**Product**
A palletizing station for the end of a packing line: a six-axis cobot arm on a 600 mm lift, with its controls and a base that a forklift can move.

**Who needs it, and why**
Small and mid-sized packers who stack cartons by hand. They buy a finished station from our packing-equipment catalogue and move it between lines.

**Work to be done**
- Payload 30 kg at the tool flange, gripper included
- Cartons 400 × 300 × 300 mm, 8 a minute; allow 200 mm for the gripper's height
- Infeed conveyor 700 mm high, at the end opposite the operator
- Two EUR pallets (1,200 × 800 × 144 mm), one each side, long side along the station
- Stacks up to 2.4 m above the floor
- It must know whether each pallet is in place

**Limits**
- Floor space without pallets: 2.1 × 1.9 m
- Mass: 600 kg at most
- Forklift forks 1,800 mm long, 150 × 60 mm in section

**Connections**
- 220 V single phase, 4.5 kW peak
- Compressed air at 7 bar, passed on to the gripper
- Tool face ISO 9409-1-80-6-M8, with a five-pole M8 socket

**Safety**
- ISO 10218; safety functions to PL d
- Takes signals from the customer's scanners, gates and emergency stops
- The arm stays up when power is lost, even if one of the lift's holding devices fails
- Any axis can be freed by hand without mains

**Environment**
Indoors, 5 to 40 °C, cardboard dust.

**Volume**
150 a year.

The designer's answer:

**Two pallets and one shoulder**

The far carton on the first layer sets the arm. Its top is 444 mm above the floor, so with a 200 mm gripper the flange is at 644. A 2.4 m stack puts it at 2,600, and at about 2,700 to come in over the top layer. Everything between the pallets pushes both stacks outward, so controls and lift go into one narrow cabinet under the arm, 452 wide, on a base 840 wide. Stops hold the pallets 50 off the base, and the far carton's centre is 1,171 from the arm's vertical axis.

A separate control cabinet beside the base loses. At 450 wide it moves that carton out to about 1,592, and on the first layer the arm reaches only 1,224.

The links are 757 and 667 long, and the wrist adds 195 outward. At the lower end of the lift's run the shoulder is at 1,765. The first layer then needs 1,386 of the 1,424 that the two links give. A fixed shoulder at the raised height, 2,365, would need a drop of 1,600 and miss the layer. Left down, the arm would need 1,428 at the top far corner and miss that too; raised, it needs only 1,064.

The two arm tubes run side by side, 254 between their axes. That leaves 120 between their walls, so the forearm folds in close, until the wrist, which reaches into that gap, meets the upper arm.

**What each joint has to hold**

I estimate 35 kg for the upper arm with its elbow drive, 16 for the forearm, 6.5 for each wrist link, and 31 for flange and load.

- J3, arm level: (31 × 0.862 + 13 × 0.8 + 16 × 0.33) × 9.81 = 416 N m. The motor gives 4.3 × 141 × 0.85 = 515, and the reducer is rated 495.
- J2: 416 + (60 × 0.757 + 35 × 0.45) × 9.81 = 1,016 N m. J3's unit would fail here. A larger cycloidal unit is rated 1,225, and its motor gives 8.2 × 171 × 0.85 = 1,190.
- J1 carries no weight about its axis. Reaching 105°/s in half a second takes about 141 kg m² × 3.7 = 520 N m. It gets J2's cartridge, so there is one set of parts to build.
- J4: (31 × 0.195 + 6.5 × 0.195 + 6.5 × 0.1) × 9.81 = 78 N m, and I allow 82. The strain wave unit is rated 87. That is the thinnest margin in the arm.
- J5 and J6 use the same unit. With the flange down, a centred load puts no standing torque on either.

Each drive is a cartridge: reducer, frameless motor, brake and two encoders round a hollow shaft. It is built on the bench and pushed into its housing from the seam side. The reducers' own bearings carry the links. Between links, a pilot centres each bolted face and one diamond pin clocks it, so the two never fight.

The upper tube is 145 × 5 in 6061, bored to a 4 mm wall at its ends. There, J2's 1,016 N m and another 520 at the same half-second ramp give 1,536,000 / 60,800 = 25 MPa, against a yield of about 115 in the softened zone beside the welds. Their fatigue life at 8 cartons a minute has to be worked out before release.

**A lift with two brakes**

Column, arm and load come to about 212 kg, and I take 2,200 N. A toothed-belt hoist is simple, but a broken belt drops everything. I use a 32 × 10 ball screw, driven through a 2.5:1 belt by a 1 kW servo: 3.2 × 2.5 × 2π / 0.010 × 0.85 = 4,270 N, at 200 mm/s. The load turns the screw with 2,200 × 0.010 / 2π = 3.5 N m. The motor's 4 N m brake gives 10 at the screw, and a second brake on the screw itself gives 8. Either holds, and the second still holds if the belt breaks.

The ball nut is single, and if it failed alone on the screw, everything above would fall. So a catch nut, 25 thick, is screwed on under its flange. It runs clear in the screw's track until the balls give way; then the load presses it on to 2.5 turns. With only 1 mm of flank that is 2,200 / (π × 32 × 1 × 2.5) = 9 MPa.

The limit sensors switch 10 before each buffer, so 600 between the buffers would leave only 580 for running. The buffers allow 620.

Two rails carry four blocks, 240 apart across and 170 in height. The arm's axis lies 150 behind the screw, so the standing moment is 1,016 + 2,080 × 0.15 = 1,330 N m. It puts 1,330 / 0.17 / 2 = 3.9 kN on a block rated 38.7. J1's peak adds 2,900 / 0.24 / 2 = 6.0. The column is a 160 × 4 square tube. J1's peak of 2,900 N m shears it at 2,900,000 / (2 × 156² × 4) = 15 MPa. That torque leaves through one wall, so two welded diaphragms keep the section square there.

**Base and forks**

Three runners leave two openings 307 wide and 88 high. The fork tips stop on the rear crossbeam, which leaves the heels 62 off the door's knobs. The crossbeam is 1,660 long. It widens the stance, and a sensor in each arm looks at a pallet's corner block. Two stops a side, bent from 6 mm bar and welded to the outer runners, hold the pallets 50 off the base. The upper arm's root sweeps 406 from J1's axis, so a stack against the base would clear it by only 14 mm; with the stops it has 64. Sideways, the tipping line runs about 650 from J1's axis. Load, wrists and forearm pull over it with roughly 500 N m, against 309 kg × 9.81 × 0.6 = 1,800 N m from base, lift and cabinet. Two M12 floor anchors go through the middle runner, because a hard J1 stop can slew the station on a smooth floor.

**How it is made at 150 a year**

Base and lift frame are sawn tube and laser-cut S235, welded. Rail beds, carriage plate and column head are ground after welding, so weld distortion doesn't reach the rails or the arm. The cabinet is 2 mm sheet with doors folded from 1.5 mm.

The arm housings are sand cast in A356, each with one core. Milling the elbow from solid would start from 191 × 244 × 258 mm, 32 kg of aluminium, and die-casting tools make no sense at this number. Casting asks for draft, even walls and stock on the machined ends. Shafts, motor cases and tubes' flanges are turned, and covers are milled. The hatch and oval plates follow the pedestal's cone, so they are sintered nylon. I buy reducers, motors, brakes, rails, screw and controls. The wrist driver board is ours, on a finned heat sink in each wrist.

**Lines through the arm**

Two cable trunks and the air line climb a drag chain behind the column. Inside the arm the lines lie loose in hollow joints, 32 mm bore at J1 to J3 and 22 in the wrists, and are held only near their plugs. The short control links between wrists have a loop in the cover: 735 mm free, so ±180° is 245° a metre.

**Order of work**

Weld the base and bolt on the lift frame. Add screw, drive and column, lower the cabinet over them, then fit the electrics. The arm goes on from the pedestal outward: empty housing first, then its cartridge. The lines are threaded with the covers off, and the doors come last. From J2 outward, the lines are drawn out first; three screws behind a cover then free the end cap, and the reader, encoder rings and brake follow.

**Check against the brief**

- 30 kg: at rest, met on an estimate with the flange down and the load centred under it. J4 has only 82 against 87 N m on estimated masses, so the wrist links must be weighed, and a load 17 mm further out uses that up. In motion the need is missed so far: J4 reaches about 110; the unit takes 140 as a mean, but its life has to be worked out. If that is short, a larger unit, which the model below doesn't have, will burden J2 and J3. J2's 1,536 N m also passes its rated 1,225, and J3, brought to 120°/s in half a second, reaches about 555 against 495, so their lives need the same sum.
- 600 mm lift: met between the limit sensors.
- Pallets and 2.4 m stacks: met for 300 mm cartons, if a stack leans less than 64 toward the arm. A 200 mm carton would need 1,460 of the 1,424 at the far first-layer corner, so it must have a gripper 300 tall.
- Conveyor: met, also with the lift up: a carton just behind the crossbeam then needs 1,246 of the links' 1,424.
- Pallet sensing: met: the lenses, 509 from the middle, face a corner block that spans 470 to 570.
- 8 cartons a minute: to be tested. A full lift stroke takes 3 s, so the controller steps the lift by layers.
- Floor space: met, 1,858 × 1,660 over the knobs and crossbeam, of 2,100 × 1,900.
- Mass: met on an estimate. The pieces add up to about 505 kg, which leaves 95 for the cables; it must be weighed.
- Forks: met: 150 × 60 forks go into 307 × 88 openings.
- 4.5 kW peak: to be tested.
- Air, tool face and M8 socket: met, but port and socket lie in the flange's recess, so a gripper's plate needs a hole through its spigot, which the buyer still has to confirm.
- ISO 10218 and PL d: to be assessed.
- Signals from the site's guards: met. Their terminals are behind the rear panel, and the station won't move until they are wired.
- Arm stays up: met for power loss (J2's brake holds 16 × 171 = 2,736 N m against 1,016, J3's 2,256 against 416, J4's 240 against 82), for either lift brake, and by the sum above for the ball nut. How the catch nut takes the load has to be tested before release.
- Hand release: met from a small battery; J2, J3 and the lift sink slowly, and that speed is to be tested. A wrist's load must be held up first. Unbraked, it would drop, so the line that frees the brake also holds the driver board's three lower transistors on. That shorts the dead motor, as the servo drives do, and the load sinks too; how fast has to be tested.
- 5 to 40 °C and dust: filters, gaskets and two fans are in; to be tested.

Two points stay open. The side doors can't swing open beside a pallet, even an empty one; the buyer has to be asked whether pallets can be moved away for service. J1's brake faces down inside the pedestal, where access is tight and still has to be tried; if it fails, the 110 × 150 opening behind the box lid must grow.

design.py (build123d, millimetres) builds the pieces and their assembly, and ends with product, the parts list, where each made piece names the folder of its shop programs. Its other words: bodies: what moves as one, the first standing still; joins: how the copies of a body hold; joints: a tree, each at 0 in the pose drawn; stops: copies that meet at the end of a range; couples: gears, screws, belts and cables; cables: drawn only; order: each copy with the way it comes from, and how far; show: about six seconds of the product at work; slings: cloth or cord fast to two bodies; yearly: how many are made in a year; spec: the ratings, loads, sizes and flows of such a product; drives: what moves each axis; tools: tool points with their payload. Part 1 of 6:

FILE: design.py
"""Palletizing station: a six-axis arm for 30 kg on a 600 mm lift, in a cabinet on a forklift base."""

from collections import defaultdict
from contextlib import contextmanager
from functools import cache
from math import asin, cos, pi, radians, sin, sqrt, tan
from types import SimpleNamespace as Sizes

from build123d import *


# ---------------------------------------------------------------- base
BASE_W, BASE_L, BASE_H = 840, 1670, 120
DECK_T, CAP_T, FORK_H = 4, 4, 88
RUNNER_W, RUNNER_WALL, TUBE_WALL, TUBE_R = 75, 2.5, 3, 5
RUNNER_X = (BASE_W - RUNNER_W) / 2
BEAM_L, BEAM_W = 1660, 120
SENSOR_X, SENSOR_WINDOW = 548, (98, 82)
SENSOR_SCREW_X, SENSOR_SCREW_Z, SENSOR_LENS_X = 483, (-32, -6), 509  # heights from the beam's axis; the lenses face a EUR pallet's corner block, x 470 to 570
BEAM_GLAND_X, BEAM_GLAND_Y = (-33, 0, 33), 1712
LEAD_HOLE, LEAD_HOLE_AT = 24, 80  # for the sensor leads
PALLET_STOP, PALLET_STOP_Z, PALLET_STOP_Y = (50, 60, 6), (10, 90), (560, 1550)  # depth, half length, thickness; they meet a pallet's bottom boards and blocks
CROSS_BAR = (50, 20)
SOLE, SOLE_T, SOLE_X, SOLE_Y = (64, 150), 4, 748, (82, 870, 1530)  # rubber pads under the crossbeam and the runners
RUNNER_H, BEAM_H = BASE_H - DECK_T - SOLE_T, BASE_H - SOLE_T
RUNNER_Z, BEAM_Z = SOLE_T + RUNNER_H / 2, SOLE_T + BEAM_H / 2
ANCHOR_Y, ANCHOR_SLEEVE = (340, 1530), (20, 3)  # M12 floor anchors go through the middle runner, from inside the cabinet
# The station travels on 1800 forks, with the lift down. Their tips stop on the crossbeam, which keeps the heels 62 off the door's knobs.
# It then rests on the front plate and the fork bars; its centre of mass, at y 950 to 1040, lies over 400 inside them
FORK_BAR, FORK_BAR_WALL, FORK_BAR_Y = (40, BASE_H - DECK_T - FORK_H), 2, 1450

# ---------------------------------------------------------------- cabinet
CAB_W, CAB_L, CAB_TOP, CAB_T, CAB_BEND = 452, 1660, 1160, 2, 2
CAB_X = CAB_W / 2
DESK_Z, DESK_ANGLE = 998, 26
DESK_Y = (CAB_TOP - DESK_Z) / tan(radians(DESK_ANGLE))
SEAM_Y, SEAM_GAP = 560, 1
ANGLE_LEG, ANGLE_T, ANGLE_END = 25, 3, 10  # floor angles
ANGLE_SCREW_X, ANGLE_SCREW_Y = CAB_X - CAB_T - 15, (130, 480, 830, 1180, 1530)
DOOR_T, RIM_H, GASKET_T, DOOR_R = 1.5, 22, 2.5, 20  # the gasket is 3.5 free, and is drawn as the shut door squeezes it, by 29%
DOOR_PROUD = DOOR_T + RIM_H + GASKET_T
RIM_FLANGE, DOOR_FOLD = 8, 2 * DOOR_T  # the return flange backs the whole gasket; outside radius of the folds
PAN_LIP, PAN_RELIEF, PAN_GAP = 0.8, 6, 1.5  # the doors' corner seams: lips along them; reliefs and end gap, in degrees round the corner. Drawn before welding
DOOR_Z, DOOR_LAP, HINGE_LAP = 128, 22, 40
SIDE_DOOR, SIDE_DOOR_Y = (505, 960), (590, 1640)  # size; hinged edges
SIDE_LATCHES, SIDE_PULL = [(445, 120), (445, 840)], (437, 480)
END_DOOR_W, FRONT_DOOR_H, REAR_PANEL_H = 400, 867, 967
FRONT_LATCHES, FRONT_PULL, FRONT_GRILLE = [(80, 212), (80, 662)], (92, 437), (214, 142)
CONTROL_ROW, USB_U, PILOT_U, STOP_U = 752, 95, (145, 195, 245), 300
ISOLATOR_AT, BLANK_AT, BLANK_PITCH, BLANK_W = (292, 600), (292, 452), 71, 84
CONSOLE_DOOR, CONSOLE_DOOR_Y, CONSOLE_KNEE = (488, 960), 42, 852
RIGHT_GRILLES, RIGHT_FASTENERS = [(364, 175), (364, 825)], [(u, v) for u in (26, 466) for v in (42, 822)]
LEFT_GRILLE, LEFT_LATCHES, LEFT_PULL = (140, 825), [(430, 117), (430, 728)], (425, 427)
REAR_FASTENERS = [(u, v) for u in (28, 372) for v in (49, 922)]
REAR_GLANDS, AIR_SCREWS = [(200 + 47 * k, 92) for k in range(-2, 3)], [(200, 205), (200, 287)]
PANEL_HOLE, GRILLE_W, GRILLE_CUT, PULL_CUT = 22.3, 150, 125, (30, 90)
LATCH_CUT, KEY_NOTCH = (22.5, 20.2), (3.2, 24.1)  # the latches' hole with flats; the notch of IEC 60947-5-1 for operators that are turned
LEGEND, LEGEND_T = (30, 53), 1.5
DESK_PANEL, DESK_PANEL_S, DESK_PANEL_H = (384, 310), 180, 20
SCREEN, SCREEN_CUT, GLASS, SCREEN_V = (304, 210), (286, 192), (246, 160), 31
BUTTON_U, BUTTON_V = [51 * k for k in range(-2, 3)], -118
LAMP_X, LAMP_Y, LAMP_PITCH, LAMP_HOLE = 142, 483, 54, 14
HINGE_V, HINGE_LEG, KNUCKLE, PIVOT_U, PIVOT, PIN_CLIP = 200, (22, 30), 20, 9.5, 6.5, (4, 9, 0.7)  # hidden hinges, with a DIN 6799 clip on each pin
STRAP, STRAP_U, STRAP_STUDS, STRAP_DROP, DOOR_SWING = (15, 1.2), 180, (-14, 13), 134, 95  # check straps: 273 between the studs at 95 degrees
TONGUES, TONGUE_RAMP, GUARD_RISE, GUARD_STUD = (52, 32), (11, 1.6), 120, 12  # latch tongues and door switches
MOUNT, MOUNT_T, MOUNT_Z, MOUNT_BAR = (300, 790), 2, 561, (25, 12)  # mounting plate and all on it
PARTITION_Y = SEAM_Y - SEAM_GAP / 2 - CAB_T
MOUNT_SCREWS = [(side * (MOUNT[0] - MOUNT_BAR[0]) / 2, v) for side in (-1, 1) for v in (-370, 0, 370)]
PANEL_DEVICES = {"Servo drive": ((80, 170, 183), [(-90, 285), (0, 285), (-90, 50), (90, 285)]),  # J1, J2, J3, lift
                 "Fuse block": ((28, 120, 45), [(-32, 52)]), "Controller": ((80, 150, 150), [(25, 52)]), "Mains filter": ((50, 110, 45), [(100, 52)])}
HOT_DEVICES = {"Shunt regulator": ((60, 180, 60), (-70, 880)), "Braking resistor": ((60, 300, 30), (70, 880))}  # behind the partition, away from all plastics
HOT_SPACER = 25  # air between them and the partition's coat
STIFFENER, STIFFENER_WALL, STIFFENER_Y = (20, 30), 1.5, (PARTITION_Y + CAB_T + 15, 1115)  # behind the side doors' front and centre posts
SUPPLY, SUPPLY_Y = (178, 278, 64), 200  # the 48 V supply lies across the deck, behind the door's fan
WALL_DUCT, WALL_DUCT_Y, WALL_DUCT_Z, WALL_DUCT_STUDS = (490, 60, 40), (845, 1385), 1125, [(-200, 0), (200, 0)]  # over the side doors
LOOM_D, LOOM_ARM, WALL_CLAMP, DOOR_CLAMP = 26, 22, (43, 540), (298, 340)  # the front door's loom
WALL_EARTH_AT, DECK_EARTH_AT, STUD_HOLE, STUD_FLANGE, STUD_SEAT = (-195, 250), (-150, 460), 7, 13, 1
DUCT_V, DIN_V, DIN_L, STRIP_SCREW_U = (165, -65, -235), (-150, -310), 250, 100
DIN_DEVICES = [("Circuit breaker", (36, 85, 72), 0, -107), ("Contactor", (45, 78, 88), 0, -65), ("Contactor", (45, 78, 88), 0, -18), ("Safety relay", (45, 100, 115), 0, 29),
               ("Supply 24 V", (63, 122, 115), 0, 88), ("Terminal row", (130, 64, 48), 1, -55), ("Input and output module", (90, 100, 70), 1, 70),
               ("Safety controller", (68, 100, 115), 2, 60), ("Circuit protector", (45, 100, 115), 2, -15), ("Release converter", (22, 90, 60), 2, -75)]
UPPER_DUCT_V, UPPER_DIN_V, UPPER_STUDS = 421, 505, [(-112, 0), (112, 0)]  # the third row, on the partition over the mounting plate
RELEASE_X, BATTERY, BATTERY_Z, BRIDGE, BRIDGE_Z, SELECTOR_V, RELEASE_V = -187, (64, 100, 100), 450, (50, 150, 120), 830, 30, -30  # the brake release, behind the left door
GUARD_ROW, GUARD_ROW_Z, GUARD_RAIL, GUARD_SCREWS = (80, 64, 48), 480, 120, [(-50, 0), (50, 0)]  # terminals for the site's guards, behind the rear panel
EARTH_AT, DOOR_EARTH_AT, PARTITION_SLOT = (-100, -372), (320, 535), ((56, 60), (176, 1120))

# ---------------------------------------------------------------- lift
STROKE, ARM_Y = 620, 1095  # from buffer to buffer; 600 between the limit sensors
PLATE, PLATE_Y, PLATE_TOP, PLATE_T = (390, 565), 1192.5, 1248, 12
PLATE_Z = PLATE_TOP - PLATE_T
BELLOWS_FRAME, BELLOWS_RIM, BELLOWS_FOLDS, FOLD_DEPTH, OPEN_FOLD = 12, 28, 20, 24, 9  # 960 of cloth for 676 of height
BELLOWS_SCREWS, BELLOWS_FOOT_SCREWS = ([(side * x, y) for side in (-1, 1) for y in (-172, 58, 262)] for x in (181, 176))
COLLAR_SCREW_X, COLLAR_SCREW_Y = (-146, 0, 146), (-230, -115, 0, 115, 230)
CABLE_SLOT, CABLE_SLOT_Y, TRUNK_D, MAINS_D, AIR_D = (150, 56), 1400, (17, 13), 11, (10, 8)  # power and signal trunk; air inlet and arm line
COLUMN_W, COLUMN_WALL, COLUMN_R, COLUMN_Z, AIR_HOLE, AIR_HOLE_Z = 160, 4, 10, 249, 20, 900
DIAPHRAGM_T, DIAPHRAGM_PLAY, DIAPHRAGM_HOLE = 4, 0.4, 50
UNION, UNION_Z = (14, 38), 752  # the air line parts here when the arm is lifted off
UNION_SCREW = [(0, UNION_Z + UNION[1] + 8)]
SKIM = 0.5  # ground off seats after welding
HEAD_W, HEAD_T, HEAD_WAIST = 290, 19.5, (248, 124)  # the waist between the corner lugs: across, length
CARRIAGE, CARRIAGE_T = (300, 286), 14.5
DIAPHRAGM_Z = (COLUMN_Z + CARRIAGE[1] - DIAPHRAGM_T, COLUMN_Z + 6)  # they keep the column square at both ends of the carriage plate, where J1's torque leaves it
CARRIAGE_Y = ARM_Y - COLUMN_W / 2 - CARRIAGE_T
RAIL_X, RAIL_L, RAIL_Z, RAIL_PITCH, GUIDE_H = 120, 960, 215, 80, 45  # 46 of rail is left over the blocks when the top buffers touch, and 14 when the nut meets the bearing
RAIL_Y = CARRIAGE_Y - GUIDE_H
RAIL_HOLES = [RAIL_PITCH * (k + 0.5) for k in range(RAIL_L // RAIL_PITCH)]
BLOCK_Z, BLOCK_PITCH = (290, 460), 40
BED_Y, BED_T = (-15, 20), 14.5
RAIL_PINS = [(x, 16) for x in (RAIL_PITCH, RAIL_L / 2, RAIL_L - RAIL_PITCH)]  # each rail, and the two blocks of the right one, lie against pins that are reamed in after welding
BLOCK_PINS = [(RAIL_X - 32, z + side * 25) for z in BLOCK_Z for side in (-1, 1)]
UPRIGHT, UPRIGHT_WALL, UPRIGHT_R, UPRIGHT_X, UPRIGHT_TOP = (60, 120), 3, 6, 123, 1115
UPRIGHT_Y = RAIL_Y - BED_T - UPRIGHT[1] / 2
FRAME_T, FOOT_X, FOOT_Y = 15, 175, (700, 1040)
FOOT_TOP = BASE_H + FRAME_T
FOOT_BOLT_X, FOOT_BOLT_Y = (75, 150), (725, 1015)
GUSSET, CORNER_GUSSET, GUSSET_T, GUSSET_TIP = (72, 180), (45, 120), 4, 6  # they stand on the tubes' stiff corners, and are welded through and round their tips
GUSSET_X, COLUMN_CORNER = UPRIGHT[0] / 2 - UPRIGHT_R + GUSSET_T / 2, (COLUMN_W / 2 - COLUMN_R) * sqrt(2) + COLUMN_R
SCREW_Y, SCREW_D, SCREW_LEAD, SCREW_Z = 945, 32, 10, 283
SCREW_TOP = UPRIGHT_TOP + FRAME_T
NUT_D, NUT_Z, NUT_PCD, NUT_ANGLES, CATCH_T, BRACKET_H, EAR_T = 50, 400, 65, (0, 45, 135, 180, 225, 315), 25, 50, 34  # the catch nut lies under the ball nut's flange
BRACKET_SCREWS, BRACKET_DOWELS = ([(x, z) for x in (-62, 62) for z in heights] for heights in ((12, 38), (25,)))
DRIVE_Z, DRIVE_X, DRIVE_Y = 194, 85, (730, 1035)
DRIVE_TOP = DRIVE_Z + FRAME_T
POSTS, POST_D, POST_SPIGOT = [(x, y) for x in (-65, 65) for y in (750, 972)], 24, (16, 3)
SUPPORT_W, SUPPORT_H, BRAKE_H, SLEEVE_H, BRAKE_KEY = 92, 27, 43, 29, (8, 7, 28)  # the brake on the ball screw holds the arm if the belt fails
SUPPORT_PITCH, SUPPORT_PILOT, MOTOR_PITCH, MOTOR_PLATE_T = 70, 63, 63.6, 10
BELT_PITCH, BELT_TEETH, BELT_CENTRES, BELT_Z, SET_SCREW_Z = 5, (24, 60), 129.3, 164, 14
JOURNAL_Z, SCREW_END_Z, PULLEY_KEY, END_WASHER = BELT_Z + 10, BELT_Z - 17.5, (6, 6, 24), (28, 6.6, 3)
MOTOR_Y = SCREW_Y - BELT_CENTRES
TENSION_SCREWS = [(x, MOTOR_Y + y) for x in (-62, 62) for y in (-20, 25)]
BUFFER_X, BUFFER_Y, BUFFER, TOP_BUFFER = 62, (1010, 978), (30, 40), (40, 60)  # the ball nut stays 32 short of the top bearing when the top buffers touch
TIE_SCREWS, TIE_DOWELS = ([(x, y) for x in (-68, 68) for y in places] for places in ((878, 920), (899,)))
LIMIT_Z, LIMIT_SCREW_Y = (265, 330, 1105), (895, 920)  # the outer two see a guide block 10 before the buffers
CHAIN, CHAIN_R, CHAIN_Z, CHAIN_LOOP_Z, CHAIN_END = (56, 30), 125, 700, 300, 40
CHAIN_Y = (ARM_Y + COLUMN_W / 2, ARM_Y + COLUMN_W / 2 + CHAIN[1] + 2 * CHAIN_R)
CHAIN_POST, CHAIN_POST_WALL, CHAIN_POST_TOP, CHAIN_SCREWS = (50, 30), 4, CHAIN_Z + CHAIN_END + 10, [(-15, CHAIN_Z + 25), (15, CHAIN_Z + 25)]

# ---------------------------------------------------------------- arm
PEDESTAL_H, SHOULDER_H, UPPER_ARM, FOREARM = 360, 147, 757, 667
UPPER_ANGLE, FORE_ANGLE = 39, -39.5
J2_SEAM_X, UPPER_X, J3_SEAM_X, FORE_X = -142, -245, -73, 9
SEAM, PILOT, FIT, DEEP_FIT = 1.5, 3, 0.04, 0.09  # gap between links; depth and play of their pilots; play in the long bores and at the welded tubes
OUT_Z = SEAM + PILOT
RELIEF = 0.3  # a tube's flange bears only on the face that its screws go through; the other stands back so far
PEDESTAL_D, PEDESTAL_WALL, FOOT_W, FOOT_H, FOOT_SEAT, FOOT_PAD, FOOT_PITCH = (286, 244), 8, 300, 24, 22, 108, 244
FOOT_DOWELS = [(128, -80), (-128, 80)]  # from the column's head through the lift plate
BOX_W, BOX_H, BOX_Y, BOX_LIP, LID_T = 200, 248, 222, 12, 6
LID_SCREWS = [(x, z) for x in (-90, 0, 90) for z in (8, 125, 241) if x or z != 125]
SOCKET_X, SOCKET_Z, SOCKET_CUT, SOCKET_PITCH = 42, 82, (36, 66), (32, 83)  # the panel cut-out of a size 10B connector
BOX_PLUGS, BOX_PLUG = [(-50, 196), (50, 196)], (16, 22)  # thread, head
OVAL, OVAL_Z, OVAL_SCREWS, OVAL_FACE, OVAL_HOLE = (100, 30), 287, [(-38, 0), (38, 0)], 133, 14
HATCH, HATCH_Z, HATCH_PITCH, HATCH_FACE, HATCH_CUT = (70, 120), 181, (56, 106), 143, (40, 84)
PLUG_Z, PLUG_ANGLE = 265, 132
ELBOW_RISE, ELBOW_RUN, ELBOW_TURN, CONDUIT_THREAD, SADDLE = 34, 88, 8, 32, (58, 14)
HOSE_D, HOSE_AT, HOSE_PAD, HOSE_PITCH, HOSE_BORE = 34, 279, 78, 44, 25

# Joint cartridges, from the output inward: reducer, motor, bearing, brake, encoders
LARGE = Sizes(name="Base", flange=221, flange_t=18, pcd=205, m=8, body=186, depth=45, rise=38, out=150, out_pcd=122, out_m=10,
              hub=104, hub_t=6, hub_pcd=96, hub_m=4, bore=40, tube=(37, 32), tube_flange=66, tube_pcd=56, stator=115, stack=50, winding=6.5, gap=87, rotor=72, rim=2.8, poles=28,
              case=122, case_flange=139, case_pcd=131, case_m=4, bearing=(50, 65, 7), tail=48, flats=45, brake=118, brake_l=36, brake_pcd=104, brake_m=5,
              ring=70, ring_seat=44, tube_bearing=(35, 44, 5))
MEDIUM = Sizes(**{**vars(LARGE), **dict(name="Elbow", flange=170, flange_t=14, pcd=158, m=6, body=140, depth=40, rise=30, out=118, out_pcd=96, out_m=8, stack=25)})
SMALL = Sizes(name="Wrist", flange=110, flange_t=9, pcd=102, m=4, body=90, depth=27.5, rise=21, out=76, out_pcd=62, out_m=4,
              hub=66, hub_t=4, hub_pcd=58, hub_m=3, bore=28, tube=(26.5, 22), tube_flange=52, tube_pcd=43, stator=70, stack=18, winding=5, gap=51, rotor=40, rim=2, poles=20,
              case=75, case_flange=89, case_pcd=82.5, case_m=3, bearing=(35, 47, 7), tail=34, flats=32, brake=72, brake_l=18, brake_pcd=60, brake_m=3,
              ring=48, ring_seat=31.5, tube_bearing=(25, 32, 4))
BEARING_PRESS, BEARING_PLAY, SEAL_SQUEEZE = 0.02, 0.03, 0.5
SPIGOT, INPUT_T, CASE_FLANGE_T, CASE_END_T, RING_T, READER_T, READER_GAP = 3, 8, 5, 10, 5, 3.4, 0.3
TUBE_FLANGE_Z, CAP_BEARING, CAP_LIP = (OUT_Z - 4, OUT_Z - 0.2), 8, 5
LEAD_NOTCH, LEAD_ANGLE, EARTH_FLAT = 8, 30, (1, 11)  # the motor's lead leaves toward the rear, inside the housing's bore
LEAD_SOCKET, LEAD_SOCKET_AT = (24, 16, 14), (26, 32)  # on the end caps of J1 to J3
LEAD_SOCKET_SCREWS = [(LEAD_SOCKET_AT[0], LEAD_SOCKET_AT[1] + side * 13) for side in (-1, 1)]
TIE_RISE, TIES = 38, ((-6, -21), (-6, 21))  # ties on the wrists' end caps, for the cables that reach and leave a board
SLACK_RISE, SLACK_R, SLACK_BACK = 48.5, 48, 66  # the control cable's loose loop in the covers of J4 and J5
for j in (LARGE, MEDIUM, SMALL):  # stations along the axis; the housing's seam is 0, the output looks to +z
    j.seat = OUT_Z - j.rise
    j.rear = j.seat - j.depth
    j.shaft = j.rear - SPIGOT - 0.5 - INPUT_T
    j.stack_top = j.shaft - j.hub_t - j.hub_m - 2 - j.winding
    j.stack_end = j.stack_top - j.stack
    j.wall = j.stack_end - j.winding - 3
    j.case_end = j.wall - CASE_END_T
    j.brake_end = j.case_end - j.brake_l
    j.shaft_end = j.brake_end - 2.5 - RING_T
    j.cap_seat = j.shaft_end - 2
    j.tube_shoulder = j.shaft_end - READER_T - 2 * READER_GAP
    j.tube_end = j.cap_seat - CAP_BEARING - j.tube_bearing[2]
    j.cap_end = j.tube_end - CAP_LIP
    j.cap, j.cap_pilot, j.lip = j.brake_pcd + 8, j.brake_pcd - 8, j.bearing[1] - 3

# Bolted faces between links: pilot, screws, web under their heads, cable hole. Each is clocked by one diamond pin on its screws' circle
BASE_FACE = Sizes(pilot=LARGE.out, pcd=LARGE.out_pcd, m=LARGE.out_m, n=12, web=20, hole=84, spot=142)
ELBOW_FACE = Sizes(pilot=MEDIUM.out, pcd=MEDIUM.out_pcd, m=MEDIUM.out_m, n=12, web=17, hole=76, spot=112)
WRIST_FACE = Sizes(pilot=SMALL.out, pcd=SMALL.out_pcd, m=SMALL.out_m, n=12, web=12, hole=46, spot=72)
TUBE_FACE = Sizes(pilot=90, pcd=64, m=8, n=8, web=17, hole=48, spot=79)
FORE_FACE = Sizes(pilot=70, pcd=92, m=6, n=12, web=17, hole=48, access=11)  # its screws are driven down the forearm tube, through holes in the far flange
ROOT_FLANGE = Sizes(pilot=130, pcd=178, m=8, n=8, t=16, spigot=5, thread=14)
# Diamond pins, by the size of the screws beside them; 6 and 8 are DIN 6321 C. Their lands lie along the screws' circle, so the pilot alone centres
PIN = {4: Sizes(d=4, head=5, land=0.8, shank=3, deep=5), 6: Sizes(d=6, head=7, land=1, shank=4, deep=6), 8: Sizes(d=8, head=10, land=1.6, shank=6, deep=9)}
PIN[10], PIN_FLANK, PIN_TIP = PIN[8], 30, 15  # angles of the flanks and of the tip's taper
PIN_PRESS = 0.01  # their shanks are ground to n6, so much over the reamed seat

# Castings. Their axis is z, their branch points to -x; "at" is the branch's place on z, "reach" its face, "rim" the wall at the cover
SHOULDER = Sizes(d=235, length=272, wall=7, rim=12, at=J2_SEAM_X, reach=SHOULDER_H - SEAM, branch=(230, PEDESTAL_D[1]), cover=18, m=4, start=0, joint=LARGE, face=BASE_FACE)
ROOT = Sizes(d=235, length=227, wall=7, rim=12, at=J2_SEAM_X - UPPER_X - SEAM, reach=135, branch=(198, 198), cover=20, m=4, start=0, face=BASE_FACE)
FORE_ROOT = Sizes(d=188, length=190, wall=6, rim=11, at=FORE_X - J3_SEAM_X - SEAM, reach=115, branch=(158, 158), cover=20, m=4, start=45, face=ELBOW_FACE)
ELBOW = Sizes(d=188, half=95.5, back=122, corner=48, slope=(12, 50), length=258, wall=6, rim=11, at=UPPER_X - J3_SEAM_X, reach=122, branch=(164, 164), cover=18, m=4,
              joint=MEDIUM, face=TUBE_FACE, sink=(94, 190), sink_at=-157, window=(80, 162), fins=11)
WRIST = Sizes(d=128, half=65.5, back=92, corner=28, slope=(20, 58), length=181, wall=5, rim=10, at=-103, reach=92 - SEAM, branch=(128, 128), cover=27, m=3,
              joint=SMALL, face=WRIST_FACE, sink=(76, 118), sink_at=-117, window=(68, 96), fins=10)
SHOULDER_RIM = 1.5 * SHOULDER.wall  # the shoulder's rim is cored out to what its wall can feed
BOX_DRAFT, STOCK = 1.2, 5  # draft; machining stock on the castings' ends
CROWN = 1.5  # draft on the housings' flat backs
FIN_H, FIN_T, SINK_T, LEDGE, ISLAND, ISLAND_H, LAND, PAD_T, PAD_GAP = 5, 3, 4, 5, (58, 44), 5.5, 7.5, 0.5, 0.4
BOARD, BOARD_R, BOARD_T, BOARD_PITCH = (64, 90), 4, 1.6, (50, 36)
BOARD_PLUGS = {"supply": (0, 39.5), "control in": (-15.5, 40), "control out": (15.5, 40), "motor": (3.5, -29), "brake": (-24, 30.5), "encoder": (0, 31.4)}
PLUG_PEGS = [(BOARD_PLUGS["motor"][0] + side * 10.87, BOARD_PLUGS["motor"][1] - 3.17) for side in (-1, 1)]  # of the six-pole Mega-Fit plug
SUPPLY_PINS = [(BOARD_PLUGS["supply"][0] + side * 3.6, BOARD_PLUGS["supply"][1]) for side in (-1, 1)]  # of the XT60 plug
UPPER_TUBE, FORE_TUBE, TUBE_SPIGOT = (145, 5), (122, 4), 14  # diameter, wall
TUBE_SEAT, TUBE_PLAY = (1, 16), 0.1  # each end of a tube is bored out so much a side and so deep
UPPER_HEAD = Sizes(d=ELBOW.branch[1], tube=UPPER_TUBE, length=26, face=TUBE_FACE)
FORE_FOOT = Sizes(d=FORE_ROOT.branch[1], tube=FORE_TUBE, length=26, face=FORE_FACE)
FORE_HEAD = Sizes(d=WRIST.branch[1], tube=FORE_TUBE, length=16, face=WRIST_FACE)
UPPER_FOOT_L = 28
UPPER_TUBE_L = UPPER_ARM - ROOT.reach - UPPER_FOOT_L - UPPER_HEAD.length - ELBOW.reach
FORE_TUBE_L = FOREARM - FORE_ROOT.reach - FORE_FOOT.length - FORE_HEAD.length - WRIST.reach
HOSE_ON_TUBE = HOSE_AT - ROOT.reach - UPPER_FOOT_L
COVER_T, COVER_WALL, COVER_R, COVER_DISH, COVER_BOSS = 3, 4, 6, 1, (48, 12)
TOOL = Sizes(t=17, pcd=80, m=8, n=6, thread=10, recess=50, dowel=8, dowel_depth=9, hole=32)  # ISO 9409-1-80-6-M8
# The coupler's collar is shut in behind the tool flange, and its shank reaches into J6's cable tube, which turns with it
COUPLER = Sizes(collar=46, seat=PILOT + 3, face=TOOL.t - 6, shank=SMALL.tube[1] - 0.3, end=PILOT - 8, pin=3, pin_pcd=39,
                side=5.7, port=10, port_side=6.5, port_thread=5.5, well=10.5, depth=7, socket=8, nipple=7, pitch=1)

# ---------------------------------------------------------------- screws
PITCH = {3: 0.5, 4: 0.7, 5: 0.8, 6: 1, 8: 1.25, 10: 1.5, 12: 1.75, 16: 2}
CLEAR = {3: 3.4, 4: 4.5, 5: 5.5, 6: 6.6, 8: 9, 10: 11, 12: 13.5, 16: 17.5}
TAP_DRILL = {3: 2.5, 4: 3.3, 5: 4.2, 6: 5, 8: 6.8, 10: 8.5, 12: 10.2, 16: 14}
HEAD = {3: 5.5, 4: 7, 5: 8.5, 6: 10, 8: 13, 10: 16, 12: 18, 16: 24}
KEY = {3: 2.5, 4: 3, 5: 4, 6: 5, 8: 6, 10: 8, 12: 10, 16: 14}
CLINCH = {4: (5.4, 7.9, 2), 5: (6.4, 8.7, 2), 6: (8.7, 11, 4)}  # self-clinching nuts: hole, body, height
COUNTERSUNK_M3 = 6.72
BUTTON_HEAD = {4: (7.6, 2.2), 5: (9.5, 2.75), 6: (10.5, 3.3)}
POINT = 140  # drills' point angle
SLIP = 0.02  # a dowel is pressed into one piece and has this play in the other

CUT, COMMON = Mode.SUBTRACT, Mode.INTERSECT
UP = (Align.CENTER, Align.CENTER, Align.MIN)


# ================================================================ features, used inside BuildPart
def circle_of(pcd, n, start=0):
    return [(pcd / 2 * cos(a), pcd / 2 * sin(a)) for a in (radians(start + 360 * k / n) for k in range(n))]


def corners(w, h=None, at=(0, 0)):
    return [(at[0] + a * w / 2, at[1] + b * (w if h is None else h) / 2) for a in (-1, 1) for b in (-1, 1)]


def flipped(places):
    """The same places, seen from below."""
    return [(u, -v) for u, v in places]


def top(z):
    return Plane.XY.offset(z)


def under(z):
    return Plane((0, 0, z), (1, 0, 0), (0, 0, -1))


def outline(points, radius=0):
    with BuildSketch() as sketch:
        Polygon(*points, align=None)
        if radius:
            fillet(sketch.vertices(), radius)
    return sketch.sketch


def oblong(w, h, radius=0, at=(0, 0)):
    with BuildSketch() as sketch:
        with Locations(at):
            RectangleRounded(w, h, radius) if radius else Rectangle(w, h)
    return sketch.sketch


def prism(sketch, z0, z1, plane=Plane.XY, mode=Mode.ADD, taper=0):
    extrude(plane.offset(z0).location * sketch, z1 - z0, dir=plane.z_dir, taper=taper, mode=mode)


def slab(x, y, z, mode=Mode.ADD):
    with Locations((min(x), min(y), min(z))):
        Box(*(abs(b - a) for a, b in (x, y, z)), align=Align.MIN, mode=mode)


def rod(d, z0, z1, at=((0, 0),), plane=Plane.XY, mode=Mode.ADD):
    with Locations(*(plane.location * Pos(u, v, min(z0, z1)) for u, v in at)):
        Cylinder(d / 2, abs(z1 - z0), align=UP, mode=mode)


def turned(profile, plane=Plane.XY, mode=Mode.ADD):
    """Revolves (radius, z) points about the plane's normal."""
    revolve(plane.location * Plane.XZ.location * outline(profile), Axis(plane.origin, plane.z_dir), mode=mode)


def holes(d, depth, at, plane):
    rod(d, 1, -depth, at, plane, CUT)


def blind(d, depth, at, plane):
    """Drilled holes that end in the drill's point."""
    holes(d, depth, at, plane)
    point = d / 2 / tan(radians(POINT / 2))
    with Locations(*(plane.location * Pos(u, v, -depth - point) for u, v in at)):
        Cone(0, d / 2, point, align=UP, mode=CUT)


def tapped(m, depth, at, plane):
    holes(m, depth, at, plane)
    blind(TAP_DRILL[m], depth + 2.5 * PITCH[m], at, plane)


def reamed(d, depth, at, plane):
    holes(d, depth, at, plane)
    blind(round(d - 0.2, 1), depth + 1, at, plane)


def lead_in(d, plane, size=0.5):
    turned([(0, 1), (d / 2 + size + 1, 1), (d / 2 - 0.5, -size - 0.5), (0, -size - 0.5)], plane, CUT)


def face_screws(face):
    return circle_of(face.pcd, face.n, 180 / face.n)


def dowel_at(pcd):
    return [(pcd / 2, 0)]


def pin_seat(m, pcd, plane):
    reamed(PIN[m].shank, PIN[m].deep + 0.5, dowel_at(pcd), plane)


def pin_socket(m, pcd, plane):
    reamed(PIN[m].d + SLIP, PIN[m].head + 1, dowel_at(pcd), plane)


def hexagon(across):
    return outline(circle_of(across / cos(pi / 6), 6))


def threads(m, at, z0, z1, male=False, pitch=None):
    return [{"male": male, "d": m, "pitch": pitch or PITCH[m], "from": [u, v, z0], "to": [u, v, z1]} for u, v in at]


# ================================================================ arm castings
def branch_axis(c):
    """z runs out along the branch from the housing's axis."""
    return Plane((0, 0, c.at), (0, 0, 1), (-1, 0, 0))


def back_face(c):
    return Plane((c.back, 0, c.sink_at), (0, 1, 0), (1, 0, 0))


def d_section(half, back, corner):
    """Round at the front, a flat back with round corners."""
    lean = half * tan(radians(CROWN))
    with BuildSketch() as sketch:
        with BuildLine():
            ThreePointArc((0, half), (-half, 0), (0, -half))
            Polyline((0, -half), (back - lean, -half), (back, 0), (back - lean, half), (0, half))
        make_face()
        fillet(sketch.vertices().group_by(Axis.X)[1], corner)
    return sketch.sketch


def cover_screws(c):
    if not hasattr(c, "back"):
        return circle_of(c.d - c.rim, 4, c.start)
    r, out = c.half - c.rim / 2, (c.corner - c.rim / 2) * cos(pi / 4) - c.corner
    return [(-r, 0), (0, r), (0, -r), *((c.back - 1 + out, side * (c.half + out)) for side in (1, -1))]


def sink_screws(c):
    return corners(c.window[0] - 14, (c.sink[1] + c.window[1]) / 2)


def branch_room(c, rows):
    """The hollow of a branch, from rows (distance from the axis, half length along the axis, half width)."""
    sections = []
    for out, long, wide in rows:
        with BuildSketch(branch_axis(c).offset(out)) as section:
            Ellipse(long, wide)
        sections.append(section.sketch)
    loft(sections, ruled=True)


def web_rows(c, face, long, wide):
    """A branch that is closed by a bolted web."""
    web, hole = c.reach - face.web, face.hole / 2 - 2
    return [(0, long, wide - 8), (web - 16, long, wide), (web - 7, long - 7, wide - 7), (web - 1.5, hole + 0.1, hole), (c.reach + 10, hole + 0.1, hole)]


def seat_profile(j):
    """The cored hole for a reducer, with its stock."""
    return [(0, 10), (j.flange / 2 - 1.5, 10), (j.flange / 2 - 1.5, j.seat + 4), (j.body / 2 - 2, j.seat + 2), (j.body / 2 - 2, j.seat - 2.6 * j.m - 4)]


def blend(part, c, radius):
    """Rounds the crotch between a housing and its branch."""
    r = max(c.branch) / 2 + 0.5
    fillet([e for e in part.edges() if e.geom_type == GeomType.BSPLINE and all(p.X < -1 and abs(Vector(p.Y, p.Z - c.at).length - r) < 8 for p in (e @ 0.3, e @ 0.7))], radius)


def finned_outside(c):
    with BuildPart() as body:
        prism(d_section(c.half, c.back, c.corner), -c.length - STOCK, -c.slope[0])
        wide = c.back + c.corner / 2
        turned([(0, -c.slope[0]), (c.d / 2 - 1, -c.slope[0]), (wide, -c.slope[1]), (wide + 20, -c.length - 20), (0, -c.length - 20)], mode=COMMON)
        rod(c.d, STOCK, -c.slope[0] - 10)
        rod(c.branch[1], 0, c.reach + STOCK, plane=branch_axis(c))
        blend(body, c, 8)
    return body.part


def finned_room(c):
    j, half, back = c.joint, c.half - c.wall, c.back - FIN_H - SINK_T - LEDGE
    neck = seat_profile(j)[-1][1]
    with BuildPart() as room:
        turned([*seat_profile(j), (half - 3, neck - 12), (half - 3, neck - 40), (0, neck - 40)])
        rows = [(neck - 6, j.body / 2 - 6, j.body / 2, c.corner), (neck - 28, half, back, c.corner - 12), (20 - c.length, half, back, c.corner - 12),
                (12 - c.length, c.half - c.rim, back, c.corner - 6), (-10 - c.length, c.half - c.rim, back, c.corner - 6)]
        loft([Pos(0, 0, z) * d_section(*row) for z, *row in rows], ruled=True)
        wide = c.branch[1] / 2 - c.wall - 1
        branch_room(c, web_rows(c, c.face, min(wide - 1, c.length + c.at - 14), wide))
    return room.part


def housing_ends(c):
    return (-c.length, 0) if hasattr(c, "joint") else (0, c.length)


def face_off(c):
    """Takes the stock off a casting's three ends."""
    slab((-c.reach, c.d), (-c.d, c.d), housing_ends(c), COMMON)


def drum_outside(c):
    (low, high), (root, tip) = housing_ends(c), (d / 2 for d in c.branch)
    with BuildPart() as body:
        rod(c.d, low - STOCK, high + STOCK)
        turned([(0, 0), (root, 0), *[(tip, c.reach - 12)] * (tip > root), (tip, c.reach + STOCK), (0, c.reach + STOCK)], branch_axis(c))
        blend(body, c, 8)
    return body.part


def drum_room(c):
    r, mouth, wide = c.d / 2 - c.wall, c.d / 2 - (SHOULDER_RIM if c is SHOULDER else c.rim), c.branch[1] / 2 - c.wall - 1
    with BuildPart() as room:
        if c is SHOULDER:
            neck = seat_profile(LARGE)[-1][1]
            turned([*seat_profile(LARGE), (r, neck - 12), (r, 22 - c.length), (mouth, 14 - c.length), (mouth, -10 - c.length), (0, -10 - c.length)])
            branch_room(c, web_rows(c, c.face, 92, wide - 1))
        else:
            web, hole = c.face.web, c.face.hole / 2 - 2
            turned([(0, -10), (hole, -10), (hole, web + 1.5), (c.face.spot / 2, web + 3.5), (r - 8, web + 5), (r, web + 13),
                    (r, c.length - 22), (mouth, c.length - 14), (mouth, c.length + 10), (0, c.length + 10)])
            long, bore = c.at - web - 6, ROOT_FLANGE.pilot / 2 - 2
            branch_room(c, web_rows(c, FORE_FACE, long, wide) if c is FORE_ROOT else
                        [(0, long, wide - 8), (c.reach - 40, long, wide), (c.reach - 24, bore + 0.1, bore), (c.reach + 10, bore + 0.1, bore)])
    return room.part


def reducer_seat(j, plane=Plane.XY):
    holes(j.flange + 2, -j.seat, [(0, 0)], plane)
    holes(j.body + DEEP_FIT, 2.6 * j.m + 12 - j.seat, [(0, 0)], plane)
    lead_in(j.body + DEEP_FIT, plane.offset(j.seat))
    tapped(j.m, 2.25 * j.m, circle_of(j.pcd, 12, 15), plane.offset(j.seat))
    pin_seat(j.m, j.pcd, plane.offset(j.seat))


def land_depth(face):
    """A bolted face carries its screws and pin on its pilot, or round it."""
    return PILOT if face.pcd < face.pilot else 0


def bolted_face(face, plane):
    holes(face.pilot + FIT, PILOT, [(0, 0)], plane)
    lead_in(face.pilot + FIT, plane)
    holes(face.hole, face.web + 3, [(0, 0)], plane)
    if face is FORE_FACE:
        tapped(face.m, 2 * face.m, face_screws(face), plane)
    else:
        rod(face.spot, -face.web, -face.web - 8, plane=plane, mode=CUT)
        holes(CLEAR[face.m], face.web + 2, face_screws(face), plane)
    pin_seat(face.m, face.pcd, plane.offset(-land_depth(face)))


def cover_plane(c):
    """The housing's open end, with the same x as the housing."""
    return top(c.length) if c in (ROOT, FORE_ROOT) else under(-c.length)


def finned_housing(c):
    outside, room = finned_outside(c), finned_room(c)
    with BuildPart() as housing:
        add(outside)
        add(room, mode=CUT)
        face_off(c)
        reducer_seat(c.joint)
        bolted_face(c.face, branch_axis(c).offset(c.reach))
        prism(oblong(c.sink[0] + 0.4, c.sink[1] + 0.4, 6.2), -FIN_H - SINK_T, 1, back_face(c), CUT)
        prism(oblong(*c.window, 6.2), -FIN_H - SINK_T - 30, 1, back_face(c), CUT)
        tapped(3, 7, sink_screws(c), back_face(c).offset(-FIN_H - SINK_T))
        tapped(c.m, 2.5 * c.m, cover_screws(c), cover_plane(c))
    return housing.part


@cache
def make_wrist_housing():
    return finned_housing(WRIST)


@cache
def make_elbow_housing():
    return finned_housing(ELBOW)


def drum(c):
    outside, room = drum_outside(c), drum_room(c)
    branch = branch_axis(c).offset(c.reach)
    with BuildPart() as housing:
        add(outside)
        add(room, mode=CUT)
        face_off(c)
        reducer_seat(LARGE) if c is SHOULDER else bolted_face(c.face, under(0))
        if c is ROOT:
            holes(ROOT_FLANGE.pilot + DEEP_FIT, 30, [(0, 0)], branch)
            lead_in(ROOT_FLANGE.pilot + DEEP_FIT, branch)
            tapped(ROOT_FLANGE.m, ROOT_FLANGE.thread, face_screws(ROOT_FLANGE), branch)
            pin_seat(ROOT_FLANGE.m, ROOT_FLANGE.pcd, branch)
        else:
            bolted_face(c.face if c is SHOULDER else FORE_FACE, branch)
        tapped(c.m, 2.5 * c.m, cover_screws(c), cover_plane(c))
    return housing.part


@cache
def make_shoulder_housing():
    return drum(SHOULDER)


@cache
def make_upper_arm_drum():
    return drum(ROOT)


@cache
def make_forearm_drum():
    return drum(FORE_ROOT)


def cone_r(z):
    return PEDESTAL_D[0] / 2 - (PEDESTAL_D[0] - PEDESTAL_D[1]) / 2 * (z - FOOT_H) / (PEDESTAL_H - FOOT_H)


def pedestal_cone(z0=0, z1=PEDESTAL_H, grow=0, mode=Mode.ADD):
    turned([(0, z0), (cone_r(z0) + grow, z0), (cone_r(z1) + grow, z1), (0, z1)], mode=mode)


def pedestal_side(angle, out, z):
    """A plane that looks outward from the pedestal, y up."""
    c, s = cos(radians(angle)), sin(radians(angle))
    return Plane((out * c, out * s, z), (-s, c, 0), (c, s, 0))


BOX_MOUTH, HATCH_PLANE, PLUG_PLANE = pedestal_side(90, BOX_Y, 0), pedestal_side(180, HATCH_FACE, HATCH_Z), pedestal_side(PLUG_ANGLE, cone_r(PLUG_Z) + 0.3, PLUG_Z)
J1_SEAT = Plane((0, 0, PEDESTAL_H), (0, -1, 0), (0, 0, 1))
OVAL_PLANES = [pedestal_side(angle, OVAL_FACE, OVAL_Z) for angle in (0, 180)]


def pedestal_outside(stock=0):
    with BuildPart() as body:
        pedestal_cone(-stock, PEDESTAL_H + stock)
        grow = 2 * stock * tan(radians(BOX_DRAFT))
        prism(oblong(FOOT_W + grow, FOOT_W + grow, 25), -stock, FOOT_H, taper=BOX_DRAFT)
        prism(oblong(BOX_W + grow, BOX_Y + 20, 0, (0, BOX_Y / 2 + 10)), -stock, BOX_H, taper=BOX_DRAFT)
        slab((-BOX_W, BOX_W), (BOX_Y + stock, BOX_Y + 50), (-10, BOX_H + 1), CUT)
    return body.part


def pedestal_room():
    seat = [(r, z + PEDESTAL_H) for r, z in seat_profile(LARGE)]
    neck, roof, low = seat[-1][1] - 22, BOX_H - PEDESTAL_WALL, BOX_W / 2 - PEDESTAL_WALL + 1
    high = low - roof * tan(radians(BOX_DRAFT))
    with BuildPart() as room:
        prism(oblong(BOX_W - 2 * BOX_LIP - 8, BOX_H - 2 * BOX_LIP - 4, 12, (0, BOX_H / 2 + 2)), -130, 10, BOX_MOUTH)
        prism(outline([(-low, BOX_LIP + 4), (low, BOX_LIP + 4), (high, roof), (-high, roof)], 10), -130, -BOX_LIP - 2, BOX_MOUTH)
        pedestal_cone(grow=0.5, mode=CUT)
        prism(oblong(110, 150, 30, (0, 125)), -130, 0, BOX_MOUTH)
        turned([*seat, (cone_r(neck) - PEDESTAL_WALL, neck), (cone_r(-10) - PEDESTAL_WALL, -10), (0, -10)])
    return room.part


@cache
def make_pedestal():
    outside, room = pedestal_outside(), pedestal_room()
    with BuildPart() as pedestal:
        add(outside)
        add(room, mode=CUT)
        reducer_seat(LARGE, J1_SEAT)
        reamed(10 + SLIP, 11, flipped(FOOT_DOWELS), under(0))
        holes(BOX_PLUG[0], PEDESTAL_WALL + 1, BOX_PLUGS, top(BOX_H))
        holes(CLEAR[16], FOOT_H + 1, corners(FOOT_PITCH), top(FOOT_H))
        for u, v in corners(2):  # seats of the foot's screws
            prism(oblong(76, 16.01, 8, (v * (FOOT_PAD + 30), FOOT_SEAT + 8)), *sorted((u * FOOT_PAD, u * FOOT_W)), Plane.YZ, CUT)
        tapped(4, 10, LID_SCREWS, BOX_MOUTH)
        for plane in OVAL_PLANES:  # inspection holes under the oval plates
            holes(4, 38, OVAL_SCREWS, plane)
            holes(OVAL_HOLE, 42, [(0, 0)], plane)
        holes(4, 32, corners(*HATCH_PITCH), HATCH_PLANE)
        prism(oblong(*HATCH_CUT, 8), -32, 0, HATCH_PLANE, CUT)
        holes(10, 14, [(0, 0)], PLUG_PLANE)
    return pedestal.part


# ================================================================ tubes
def tube_seat(tube):
    return tube[0] - 2 * tube[1] + 2 * TUBE_SEAT[0]


def tube_end_profiles(e):
    """Outside and inside of a flange that is screwed to a branch at z = 0 and welded to the tube."""
    r, bore, end = e.tube[0] / 2, (tube_seat(e.tube) - TUBE_PLAY) / 2, e.length + TUBE_SPIGOT
    pilot, hole, floor = (e.face.pilot + FIT - DEEP_FIT) / 2, e.face.hole / 2 - 4, e.length - 6
    tip, rim = (-PILOT, RELIEF) if land_depth(e.face) else (RELIEF - PILOT, 0)
    return ([(pilot - 0.5, tip), (pilot, tip + 0.5), (pilot, rim), (e.d / 2, rim), (e.d / 2, 7), (r + 1, e.length - 5), (r, e.length), (bore, e.length), (bore, end - 1), (bore - 1, end)],
            [(hole, tip), (hole, floor), (bore - 5, floor), (bore - 5, end)])


def upper_foot_profiles():
    f, r = ROOT_FLANGE, UPPER_TUBE[0] / 2
    bore, end, pilot = (tube_seat(UPPER_TUBE) - TUBE_PLAY) / 2, UPPER_FOOT_L + TUBE_SPIGOT, f.pilot / 2
    return ([(pilot - 0.5, -f.spigot), (pilot, 0.5 - f.spigot), (pilot, 0), (ROOT.branch[1] / 2, 0), (ROOT.branch[1] / 2, f.t - 2), (ROOT.branch[1] / 2 - 2, f.t), (r + 5, f.t), (r + 1, f.t + 5),
             (r, UPPER_FOOT_L), (bore, UPPER_FOOT_L), (bore, end - 1), (bore - 1, end)], [(pilot - 5, -f.spigot), (pilot - 5, end)])


def from_profiles(outside, inside):
    turned(outside + inside[::-1])


def tube_end(e):
    land = under(-land_depth(e.face))
    with BuildPart() as flange:
        from_profiles(*tube_end_profiles(e))
        holes(CLEAR[e.face.m] if e is FORE_FOOT else e.face.m, e.length + PILOT, face_screws(e.face), land)
        pin_socket(e.face.m, e.face.pcd, land)
        if e is FORE_HEAD:
            holes(FORE_FACE.access, e.length, face_screws(FORE_FACE), under(0))
    return flange.part


def arm_tube(tube, length):
    rod(tube[0], 0, length)
    rod(tube[0] - 2 * tube[1], 0, length, mode=CUT)
    for end in (under(0), top(length)):
        holes(tube_seat(tube), TUBE_SEAT[1], [(0, 0)], end)
        lead_in(tube_seat(tube), end)


@cache
def make_upper_tube_head():
    return tube_end(UPPER_HEAD)


@cache
def make_forearm_foot():
    return tube_end(FORE_FOOT)


@cache
def make_forearm_head():
    return tube_end(FORE_HEAD)


@cache
def make_upper_tube_foot():
    f = ROOT_FLANGE
    with BuildPart() as flange:
        from_profiles(*upper_foot_profiles())
        holes(CLEAR[f.m], f.t + 1, face_screws(f), top(f.t))
        holes(14, f.m, face_screws(f), top(f.t))
        pin_socket(f.m, f.pcd, under(0))
    return flange.part


HOSE_PLANE = Plane((HOSE_PAD, 0, HOSE_ON_TUBE), (0, 1, 0), (1, 0, 0))


@cache
def make_upper_tube():
    with BuildPart() as tube:
        arm_tube(UPPER_TUBE, UPPER_TUBE_L)
        holes(HOSE_BORE, 25, [(0, 0)], HOSE_PLANE)
        holes(4, 25, corners(HOSE_PITCH), HOSE_PLANE)
    return tube.part


@cache
def make_forearm_tube():
    with BuildPart() as tube:
        arm_tube(FORE_TUBE, FORE_TUBE_L)
    return tube.part

@cache
def make_hose_saddle():
    with BuildPart() as saddle:
        prism(oblong(SADDLE[0], SADDLE[0], 8), -SADDLE[1], 0, HOSE_PLANE)
        rod(UPPER_TUBE[0], 0, UPPER_TUBE_L, mode=CUT)
        holes(CONDUIT_THREAD, 15, [(0, 0)], HOSE_PLANE)
        holes(CLEAR[4], 15, corners(HOSE_PITCH), HOSE_PLANE)
    return saddle.part


def tool_flange_profiles():
    r, pilot, sunk = WRIST.d / 2, (SMALL.out + FIT) / 2, (COUPLER.collar + 0.5) / 2
    return ([(r - 0.5, 0), (r, 0.5), (r, TOOL.t - 2), (r - 2, TOOL.t)],
            [(pilot + 0.5, 0), (pilot, 0.5), (pilot, PILOT), (sunk, PILOT), (sunk, COUPLER.seat), (TOOL.hole / 2 + 0.5, COUPLER.seat), (TOOL.hole / 2, COUPLER.seat + 0.5), (TOOL.hole / 2, COUPLER.face),
             (TOOL.recess / 2, COUPLER.face), (TOOL.recess / 2, TOOL.t - 0.5), (TOOL.recess / 2 + 0.5, TOOL.t)])


@cache
def make_tool_flange():
    screws = circle_of(SMALL.out_pcd, 12, 15)
    with BuildPart() as flange:
        from_profiles(*tool_flange_profiles())
        holes(CLEAR[SMALL.out_m], TOOL.t, screws, top(TOOL.t))
        holes(8, TOOL.t - WRIST_FACE.web, screws, top(TOOL.t))
        tapped(TOOL.m, TOOL.thread, circle_of(TOOL.pcd, TOOL.n, 30), top(TOOL.t))
        reamed(TOOL.dowel, TOOL.dowel_depth, dowel_at(TOOL.pcd), top(TOOL.t))
        pin_seat(SMALL.out_m, SMALL.out_pcd, under(PILOT))
        holes(COUPLER.pin, COUPLER.face - COUPLER.seat, dowel_at(COUPLER.pin_pcd), top(COUPLER.face))
    return flange.part


AIR_PORT, NIPPLE_AT, TOOL_SOCKET_AT = (0, -COUPLER.port_side), (0, -COUPLER.side), (0, COUPLER.side)


def coupler_profile():
    c, back = COUPLER, TUBE_FLANGE_Z[1] - SEAM + 0.1
    shank, collar, boss = c.shank / 2, c.collar / 2, (TOOL.hole - DEEP_FIT) / 2
    return [(shank - 0.3, c.end), (shank, c.end + 0.3), (shank, back), (collar, back), (collar, c.seat), (boss, c.seat), (boss, c.face - 0.5), (boss - 0.5, c.face)]


@cache
def make_tool_coupler():
    """The gripper's air fitting, up to 14 across, screws into the M10 x 1 port, beside its M8 plug."""
    c = COUPLER
    with BuildPart() as coupler:
        turned([(0, c.end), *coupler_profile(), (0, c.face)])
        holes(c.port - c.pitch, c.depth, [AIR_PORT], top(c.face))
        holes(c.port, c.port_thread, [AIR_PORT], top(c.face))
        holes(c.well, c.depth, [TOOL_SOCKET_AT], top(c.face))
        rod(c.nipple, c.end, c.face - c.depth, [NIPPLE_AT], mode=CUT)
        rod(c.socket, c.end, c.face - c.depth, [TOOL_SOCKET_AT], mode=CUT)
        rod(c.pin + 0.1, c.end, c.seat, dowel_at(c.pin_pcd), mode=CUT)
    return coupler.part


# ================================================================ covers, heat sinks and the driver board
def cover_section(c, inset):
    if hasattr(c, "back"):
        return d_section(c.half - inset, c.back - inset, c.corner - inset)
    with BuildSketch() as sketch:
        Circle(c.d / 2 - inset)
    return sketch.sketch


def cover_seat(c):
    """Height of the screw heads' seats in a cover."""
    return c.cover - c.m - 4


def cover_pocket(c):
    """The cover's hollow, with a boss left at each screw."""
    with BuildSketch() as pocket:
        add(cover_section(c, COVER_WALL))
        with Locations(*cover_screws(c)):
            Circle(c.rim / 2, mode=CUT)
        fillet([v for v in pocket.vertices() if any(abs((Vector(v) - Vector(at)).length - c.rim / 2) < 0.01 for at in cover_screws(c))], 4.5)
    return pocket.sketch


def cover_floor(c):
    return c.cover - COVER_DISH - COVER_T


def cover(c):
    pocket = cover_pocket(c)
    with BuildPart() as shell:
        prism(cover_section(c, 0), 0, c.cover)
        fillet(shell.edges().group_by(Axis.Z)[-1], COVER_R)
        prism(cover_section(c, c.rim), c.cover - COVER_DISH, c.cover + 1, mode=CUT)
        prism(pocket, -1, cover_floor(c), mode=CUT)
        holes(CLEAR[c.m], c.cover + 1, cover_screws(c), top(c.cover))
        holes(HEAD[c.m] + 0.5, c.cover - cover_seat(c), cover_screws(c), top(c.cover))
        if c is SHOULDER:
            rod(COVER_BOSS[0], c.cover - COVER_BOSS[1], cover_floor(c))
            holes(CONDUIT_THREAD, c.cover, [(0, 0)], top(c.cover))
    return shell.part


@cache
def make_shoulder_cover():
    return cover(SHOULDER)


@cache
def make_upper_arm_cover():
    return cover(ROOT)


@cache
def make_elbow_cover():
    return cover(ELBOW)


@cache
def make_forearm_cover():
    return cover(FORE_ROOT)


@cache
def make_wrist_cover():
    return cover(WRIST)


def pedestal_plate(shape, face, z, screws):
    plane = pedestal_side(0, face, z)
    with BuildPart() as plate:
        prism(shape, -22, 0, plane)
        fillet(plate.edges().group_by(Axis.X)[-1], 1.5)
        pedestal_cone(mode=CUT)
        holes(CLEAR[4], 23, screws, plane)
    return plate.part


@cache
def make_oval_plate():
    return pedestal_plate(oblong(*OVAL, 14.5), OVAL_FACE, OVAL_Z, OVAL_SCREWS)


@cache
def make_hatch():
    return pedestal_plate(oblong(*HATCH, 7), HATCH_FACE, HATCH_Z, corners(*HATCH_PITCH))


SOCKETS = [(-SOCKET_X, SOCKET_Z), (SOCKET_X, SOCKET_Z)]
SOCKET_SCREWS = [p for at in SOCKETS for p in corners(*SOCKET_PITCH, at)]


@cache
def make_box_lid():
    lean = BOX_H * tan(radians(BOX_DRAFT))
    with BuildPart() as lid:
        prism(outline([(-BOX_W / 2, 1), (BOX_W / 2, 1), (BOX_W / 2 - lean, BOX_H), (lean - BOX_W / 2, BOX_H)], 3), 0, LID_T)
        for at in SOCKETS:
            prism(oblong(*SOCKET_CUT, 3, at), 0, LID_T, mode=CUT)
        holes(CLEAR[4], LID_T, LID_SCREWS, top(LID_T))
        holes(4, LID_T, SOCKET_SCREWS, top(LID_T))
    return lid.part


def fin_grooves(c):
    """Width and places of the grooves between a sink's fins."""
    pitch = (c.sink[0] - FIN_T) / (c.fins - 1)
    return pitch - FIN_T, [pitch * (k - (c.fins - 2) / 2) for k in range(c.fins - 1)]


PAD_ARMS = [(ISLAND[0], ISLAND[1] - 2 * LAND), (ISLAND[0] - 2 * LAND, ISLAND[1])]


def heat_sink(c):
    """Seats on z = 0; fins above, and in the wrists the board's island below."""
    width, places = fin_grooves(c)
    with BuildPart() as sink:
        prism(oblong(*c.sink, 6), 0, SINK_T + FIN_H)
        for x in places:
            slab((x - width / 2, x + width / 2), (-c.sink[1], c.sink[1]), (SINK_T, SINK_T + FIN_H), CUT)
        holes(7, FIN_H, sink_screws(c), top(SINK_T + FIN_H))
        holes(CLEAR[3], SINK_T, sink_screws(c), top(SINK_T))
        if c is WRIST:
            prism(oblong(*ISLAND, 4), -ISLAND_H, 0)
            for size in PAD_ARMS:  # the board seats on four lands, with the pad squeezed between them
                prism(oblong(*size), -ISLAND_H, PAD_GAP - ISLAND_H, mode=CUT)
            tapped(3, 5.5, corners(*BOARD_PITCH), under(-ISLAND_H))
    return sink.part


@cache
def make_wrist_heat_sink():
    return heat_sink(WRIST)


@cache
def make_elbow_heat_sink():
    return heat_sink(ELBOW)


@cache
def make_driver_board():
    with BuildPart() as board:
        prism(oblong(*BOARD, BOARD_R), 0, BOARD_T)
        holes(3.2, BOARD_T, corners(*BOARD_PITCH), top(BOARD_T))
        holes(3, BOARD_T, PLUG_PEGS, top(BOARD_T))
        holes(4.5, BOARD_T, SUPPLY_PINS, top(BOARD_T))
    return board.part


@cache
def make_gap_pad():
    with BuildPart() as pad:
        for w, h in PAD_ARMS:
            prism(oblong(w - 1, h - 1), 0, PAD_T)
    return pad.part


# ================================================================ joint cartridges: made pieces
def rotor_shaft_profiles(j):
    magnet, seat, pilot = (j.rotor - 0.04) / 2, (j.bearing[0] + BEARING_PRESS) / 2, (j.bore + 8 + FIT) / 2
    shoulder, tail, end = j.stack_top + 2, j.tail / 2, j.ring_seat / 2
    return ([(j.hub / 2 - 0.5, j.shaft), (j.hub / 2, j.shaft - 0.5), (j.hub / 2, j.shaft - j.hub_t), (magnet + 1.5, j.shaft - j.hub_t), (magnet + 1.5, shoulder), (magnet, shoulder),
             (magnet, j.stack_end - 2.5), (magnet - 0.5, j.stack_end - 3), (seat + 1.5, j.stack_end - 3), (seat + 1.5, j.wall), (seat, j.wall), (seat, j.case_end + 2),
             (tail, j.case_end + 1), (tail, j.shaft_end + RING_T + 0.3), (tail - 0.3, j.shaft_end + RING_T), (end, j.shaft_end + RING_T), (end, j.shaft_end + 0.3), (end - 0.3, j.shaft_end)][::-1],
            [(pilot + 0.5, j.shaft), (pilot, j.shaft - 0.5), (pilot, j.shaft - 2.5), (j.bore / 2, j.shaft - 2.5), (j.bore / 2, j.shaft_end)][::-1])


def rotor_shaft(j):
    with BuildPart() as shaft:
        from_profiles(*rotor_shaft_profiles(j))
        for side in (-1, 1):  # flats for the brake disc
            slab((side * j.flats / 2, side * j.tail), (-j.tail, j.tail), (j.shaft_end, j.case_end - 4), CUT)
        holes(CLEAR[j.hub_m], j.hub_t, circle_of(j.hub_pcd, 6), top(j.shaft))
    return shaft.part


def motor_case_profiles(j):
    bore, coil, seat = (j.stator + 0.05) / 2, j.stator / 2 - j.rim + 1, (j.bearing[1] + BEARING_PLAY) / 2
    ring, lip = j.wall - j.bearing[2] - 0.5, (j.lip + FIT) / 2
    return ([(j.case / 2 - 0.5, j.case_end), (j.case / 2, j.case_end + 0.5), (j.case / 2, j.rear - CASE_FLANGE_T), (j.case_flange / 2, j.rear - CASE_FLANGE_T), (j.case_flange / 2, j.rear - 0.5), (j.case_flange / 2 - 0.5, j.rear)],
            [(lip + 0.3, j.case_end), (lip, j.case_end + 0.3), (lip, ring), (seat, ring), (seat, j.wall - 0.5), (seat + 0.5, j.wall), (coil, j.wall), (coil, j.stack_end), (bore, j.stack_end), (bore, j.rear - 0.5), (bore + 0.5, j.rear)])


def notch_at(j, out=0):
    return circle_of(j.case - 5 + 2 * out, 1, LEAD_ANGLE)[0]


def earth_plane(j):
    """x points to the rear."""
    return Plane((0, j.case / 2 - EARTH_FLAT[0], j.case_end + CASE_END_T / 2), (0, 0, -1), (0, 1, 0))


def motor_case(j):
    with BuildPart() as case:
        from_profiles(*motor_case_profiles(j))
        holes(CLEAR[j.case_m], CASE_FLANGE_T, circle_of(j.case_pcd, 6), top(j.rear))
        holes(j.brake_m, CASE_END_T, flipped(circle_of(j.brake_pcd, 3, 60)), under(j.case_end))
        with BuildSketch(top(j.case_end)), Locations(notch_at(j, 3)):
            SlotCenterToCenter(6, LEAD_NOTCH, rotation=LEAD_ANGLE)
        extrude(amount=j.stack_end - 1 - j.case_end, mode=CUT)
        if j is not SMALL:  # a bare flat for the earth lug
            slab((-20, 20), (j.case / 2 - EARTH_FLAT[0], j.case), (j.case_end, j.case_end + EARTH_FLAT[1]), CUT)
            tapped(5, 9, [(0, 0)], earth_plane(j))
    return case.part
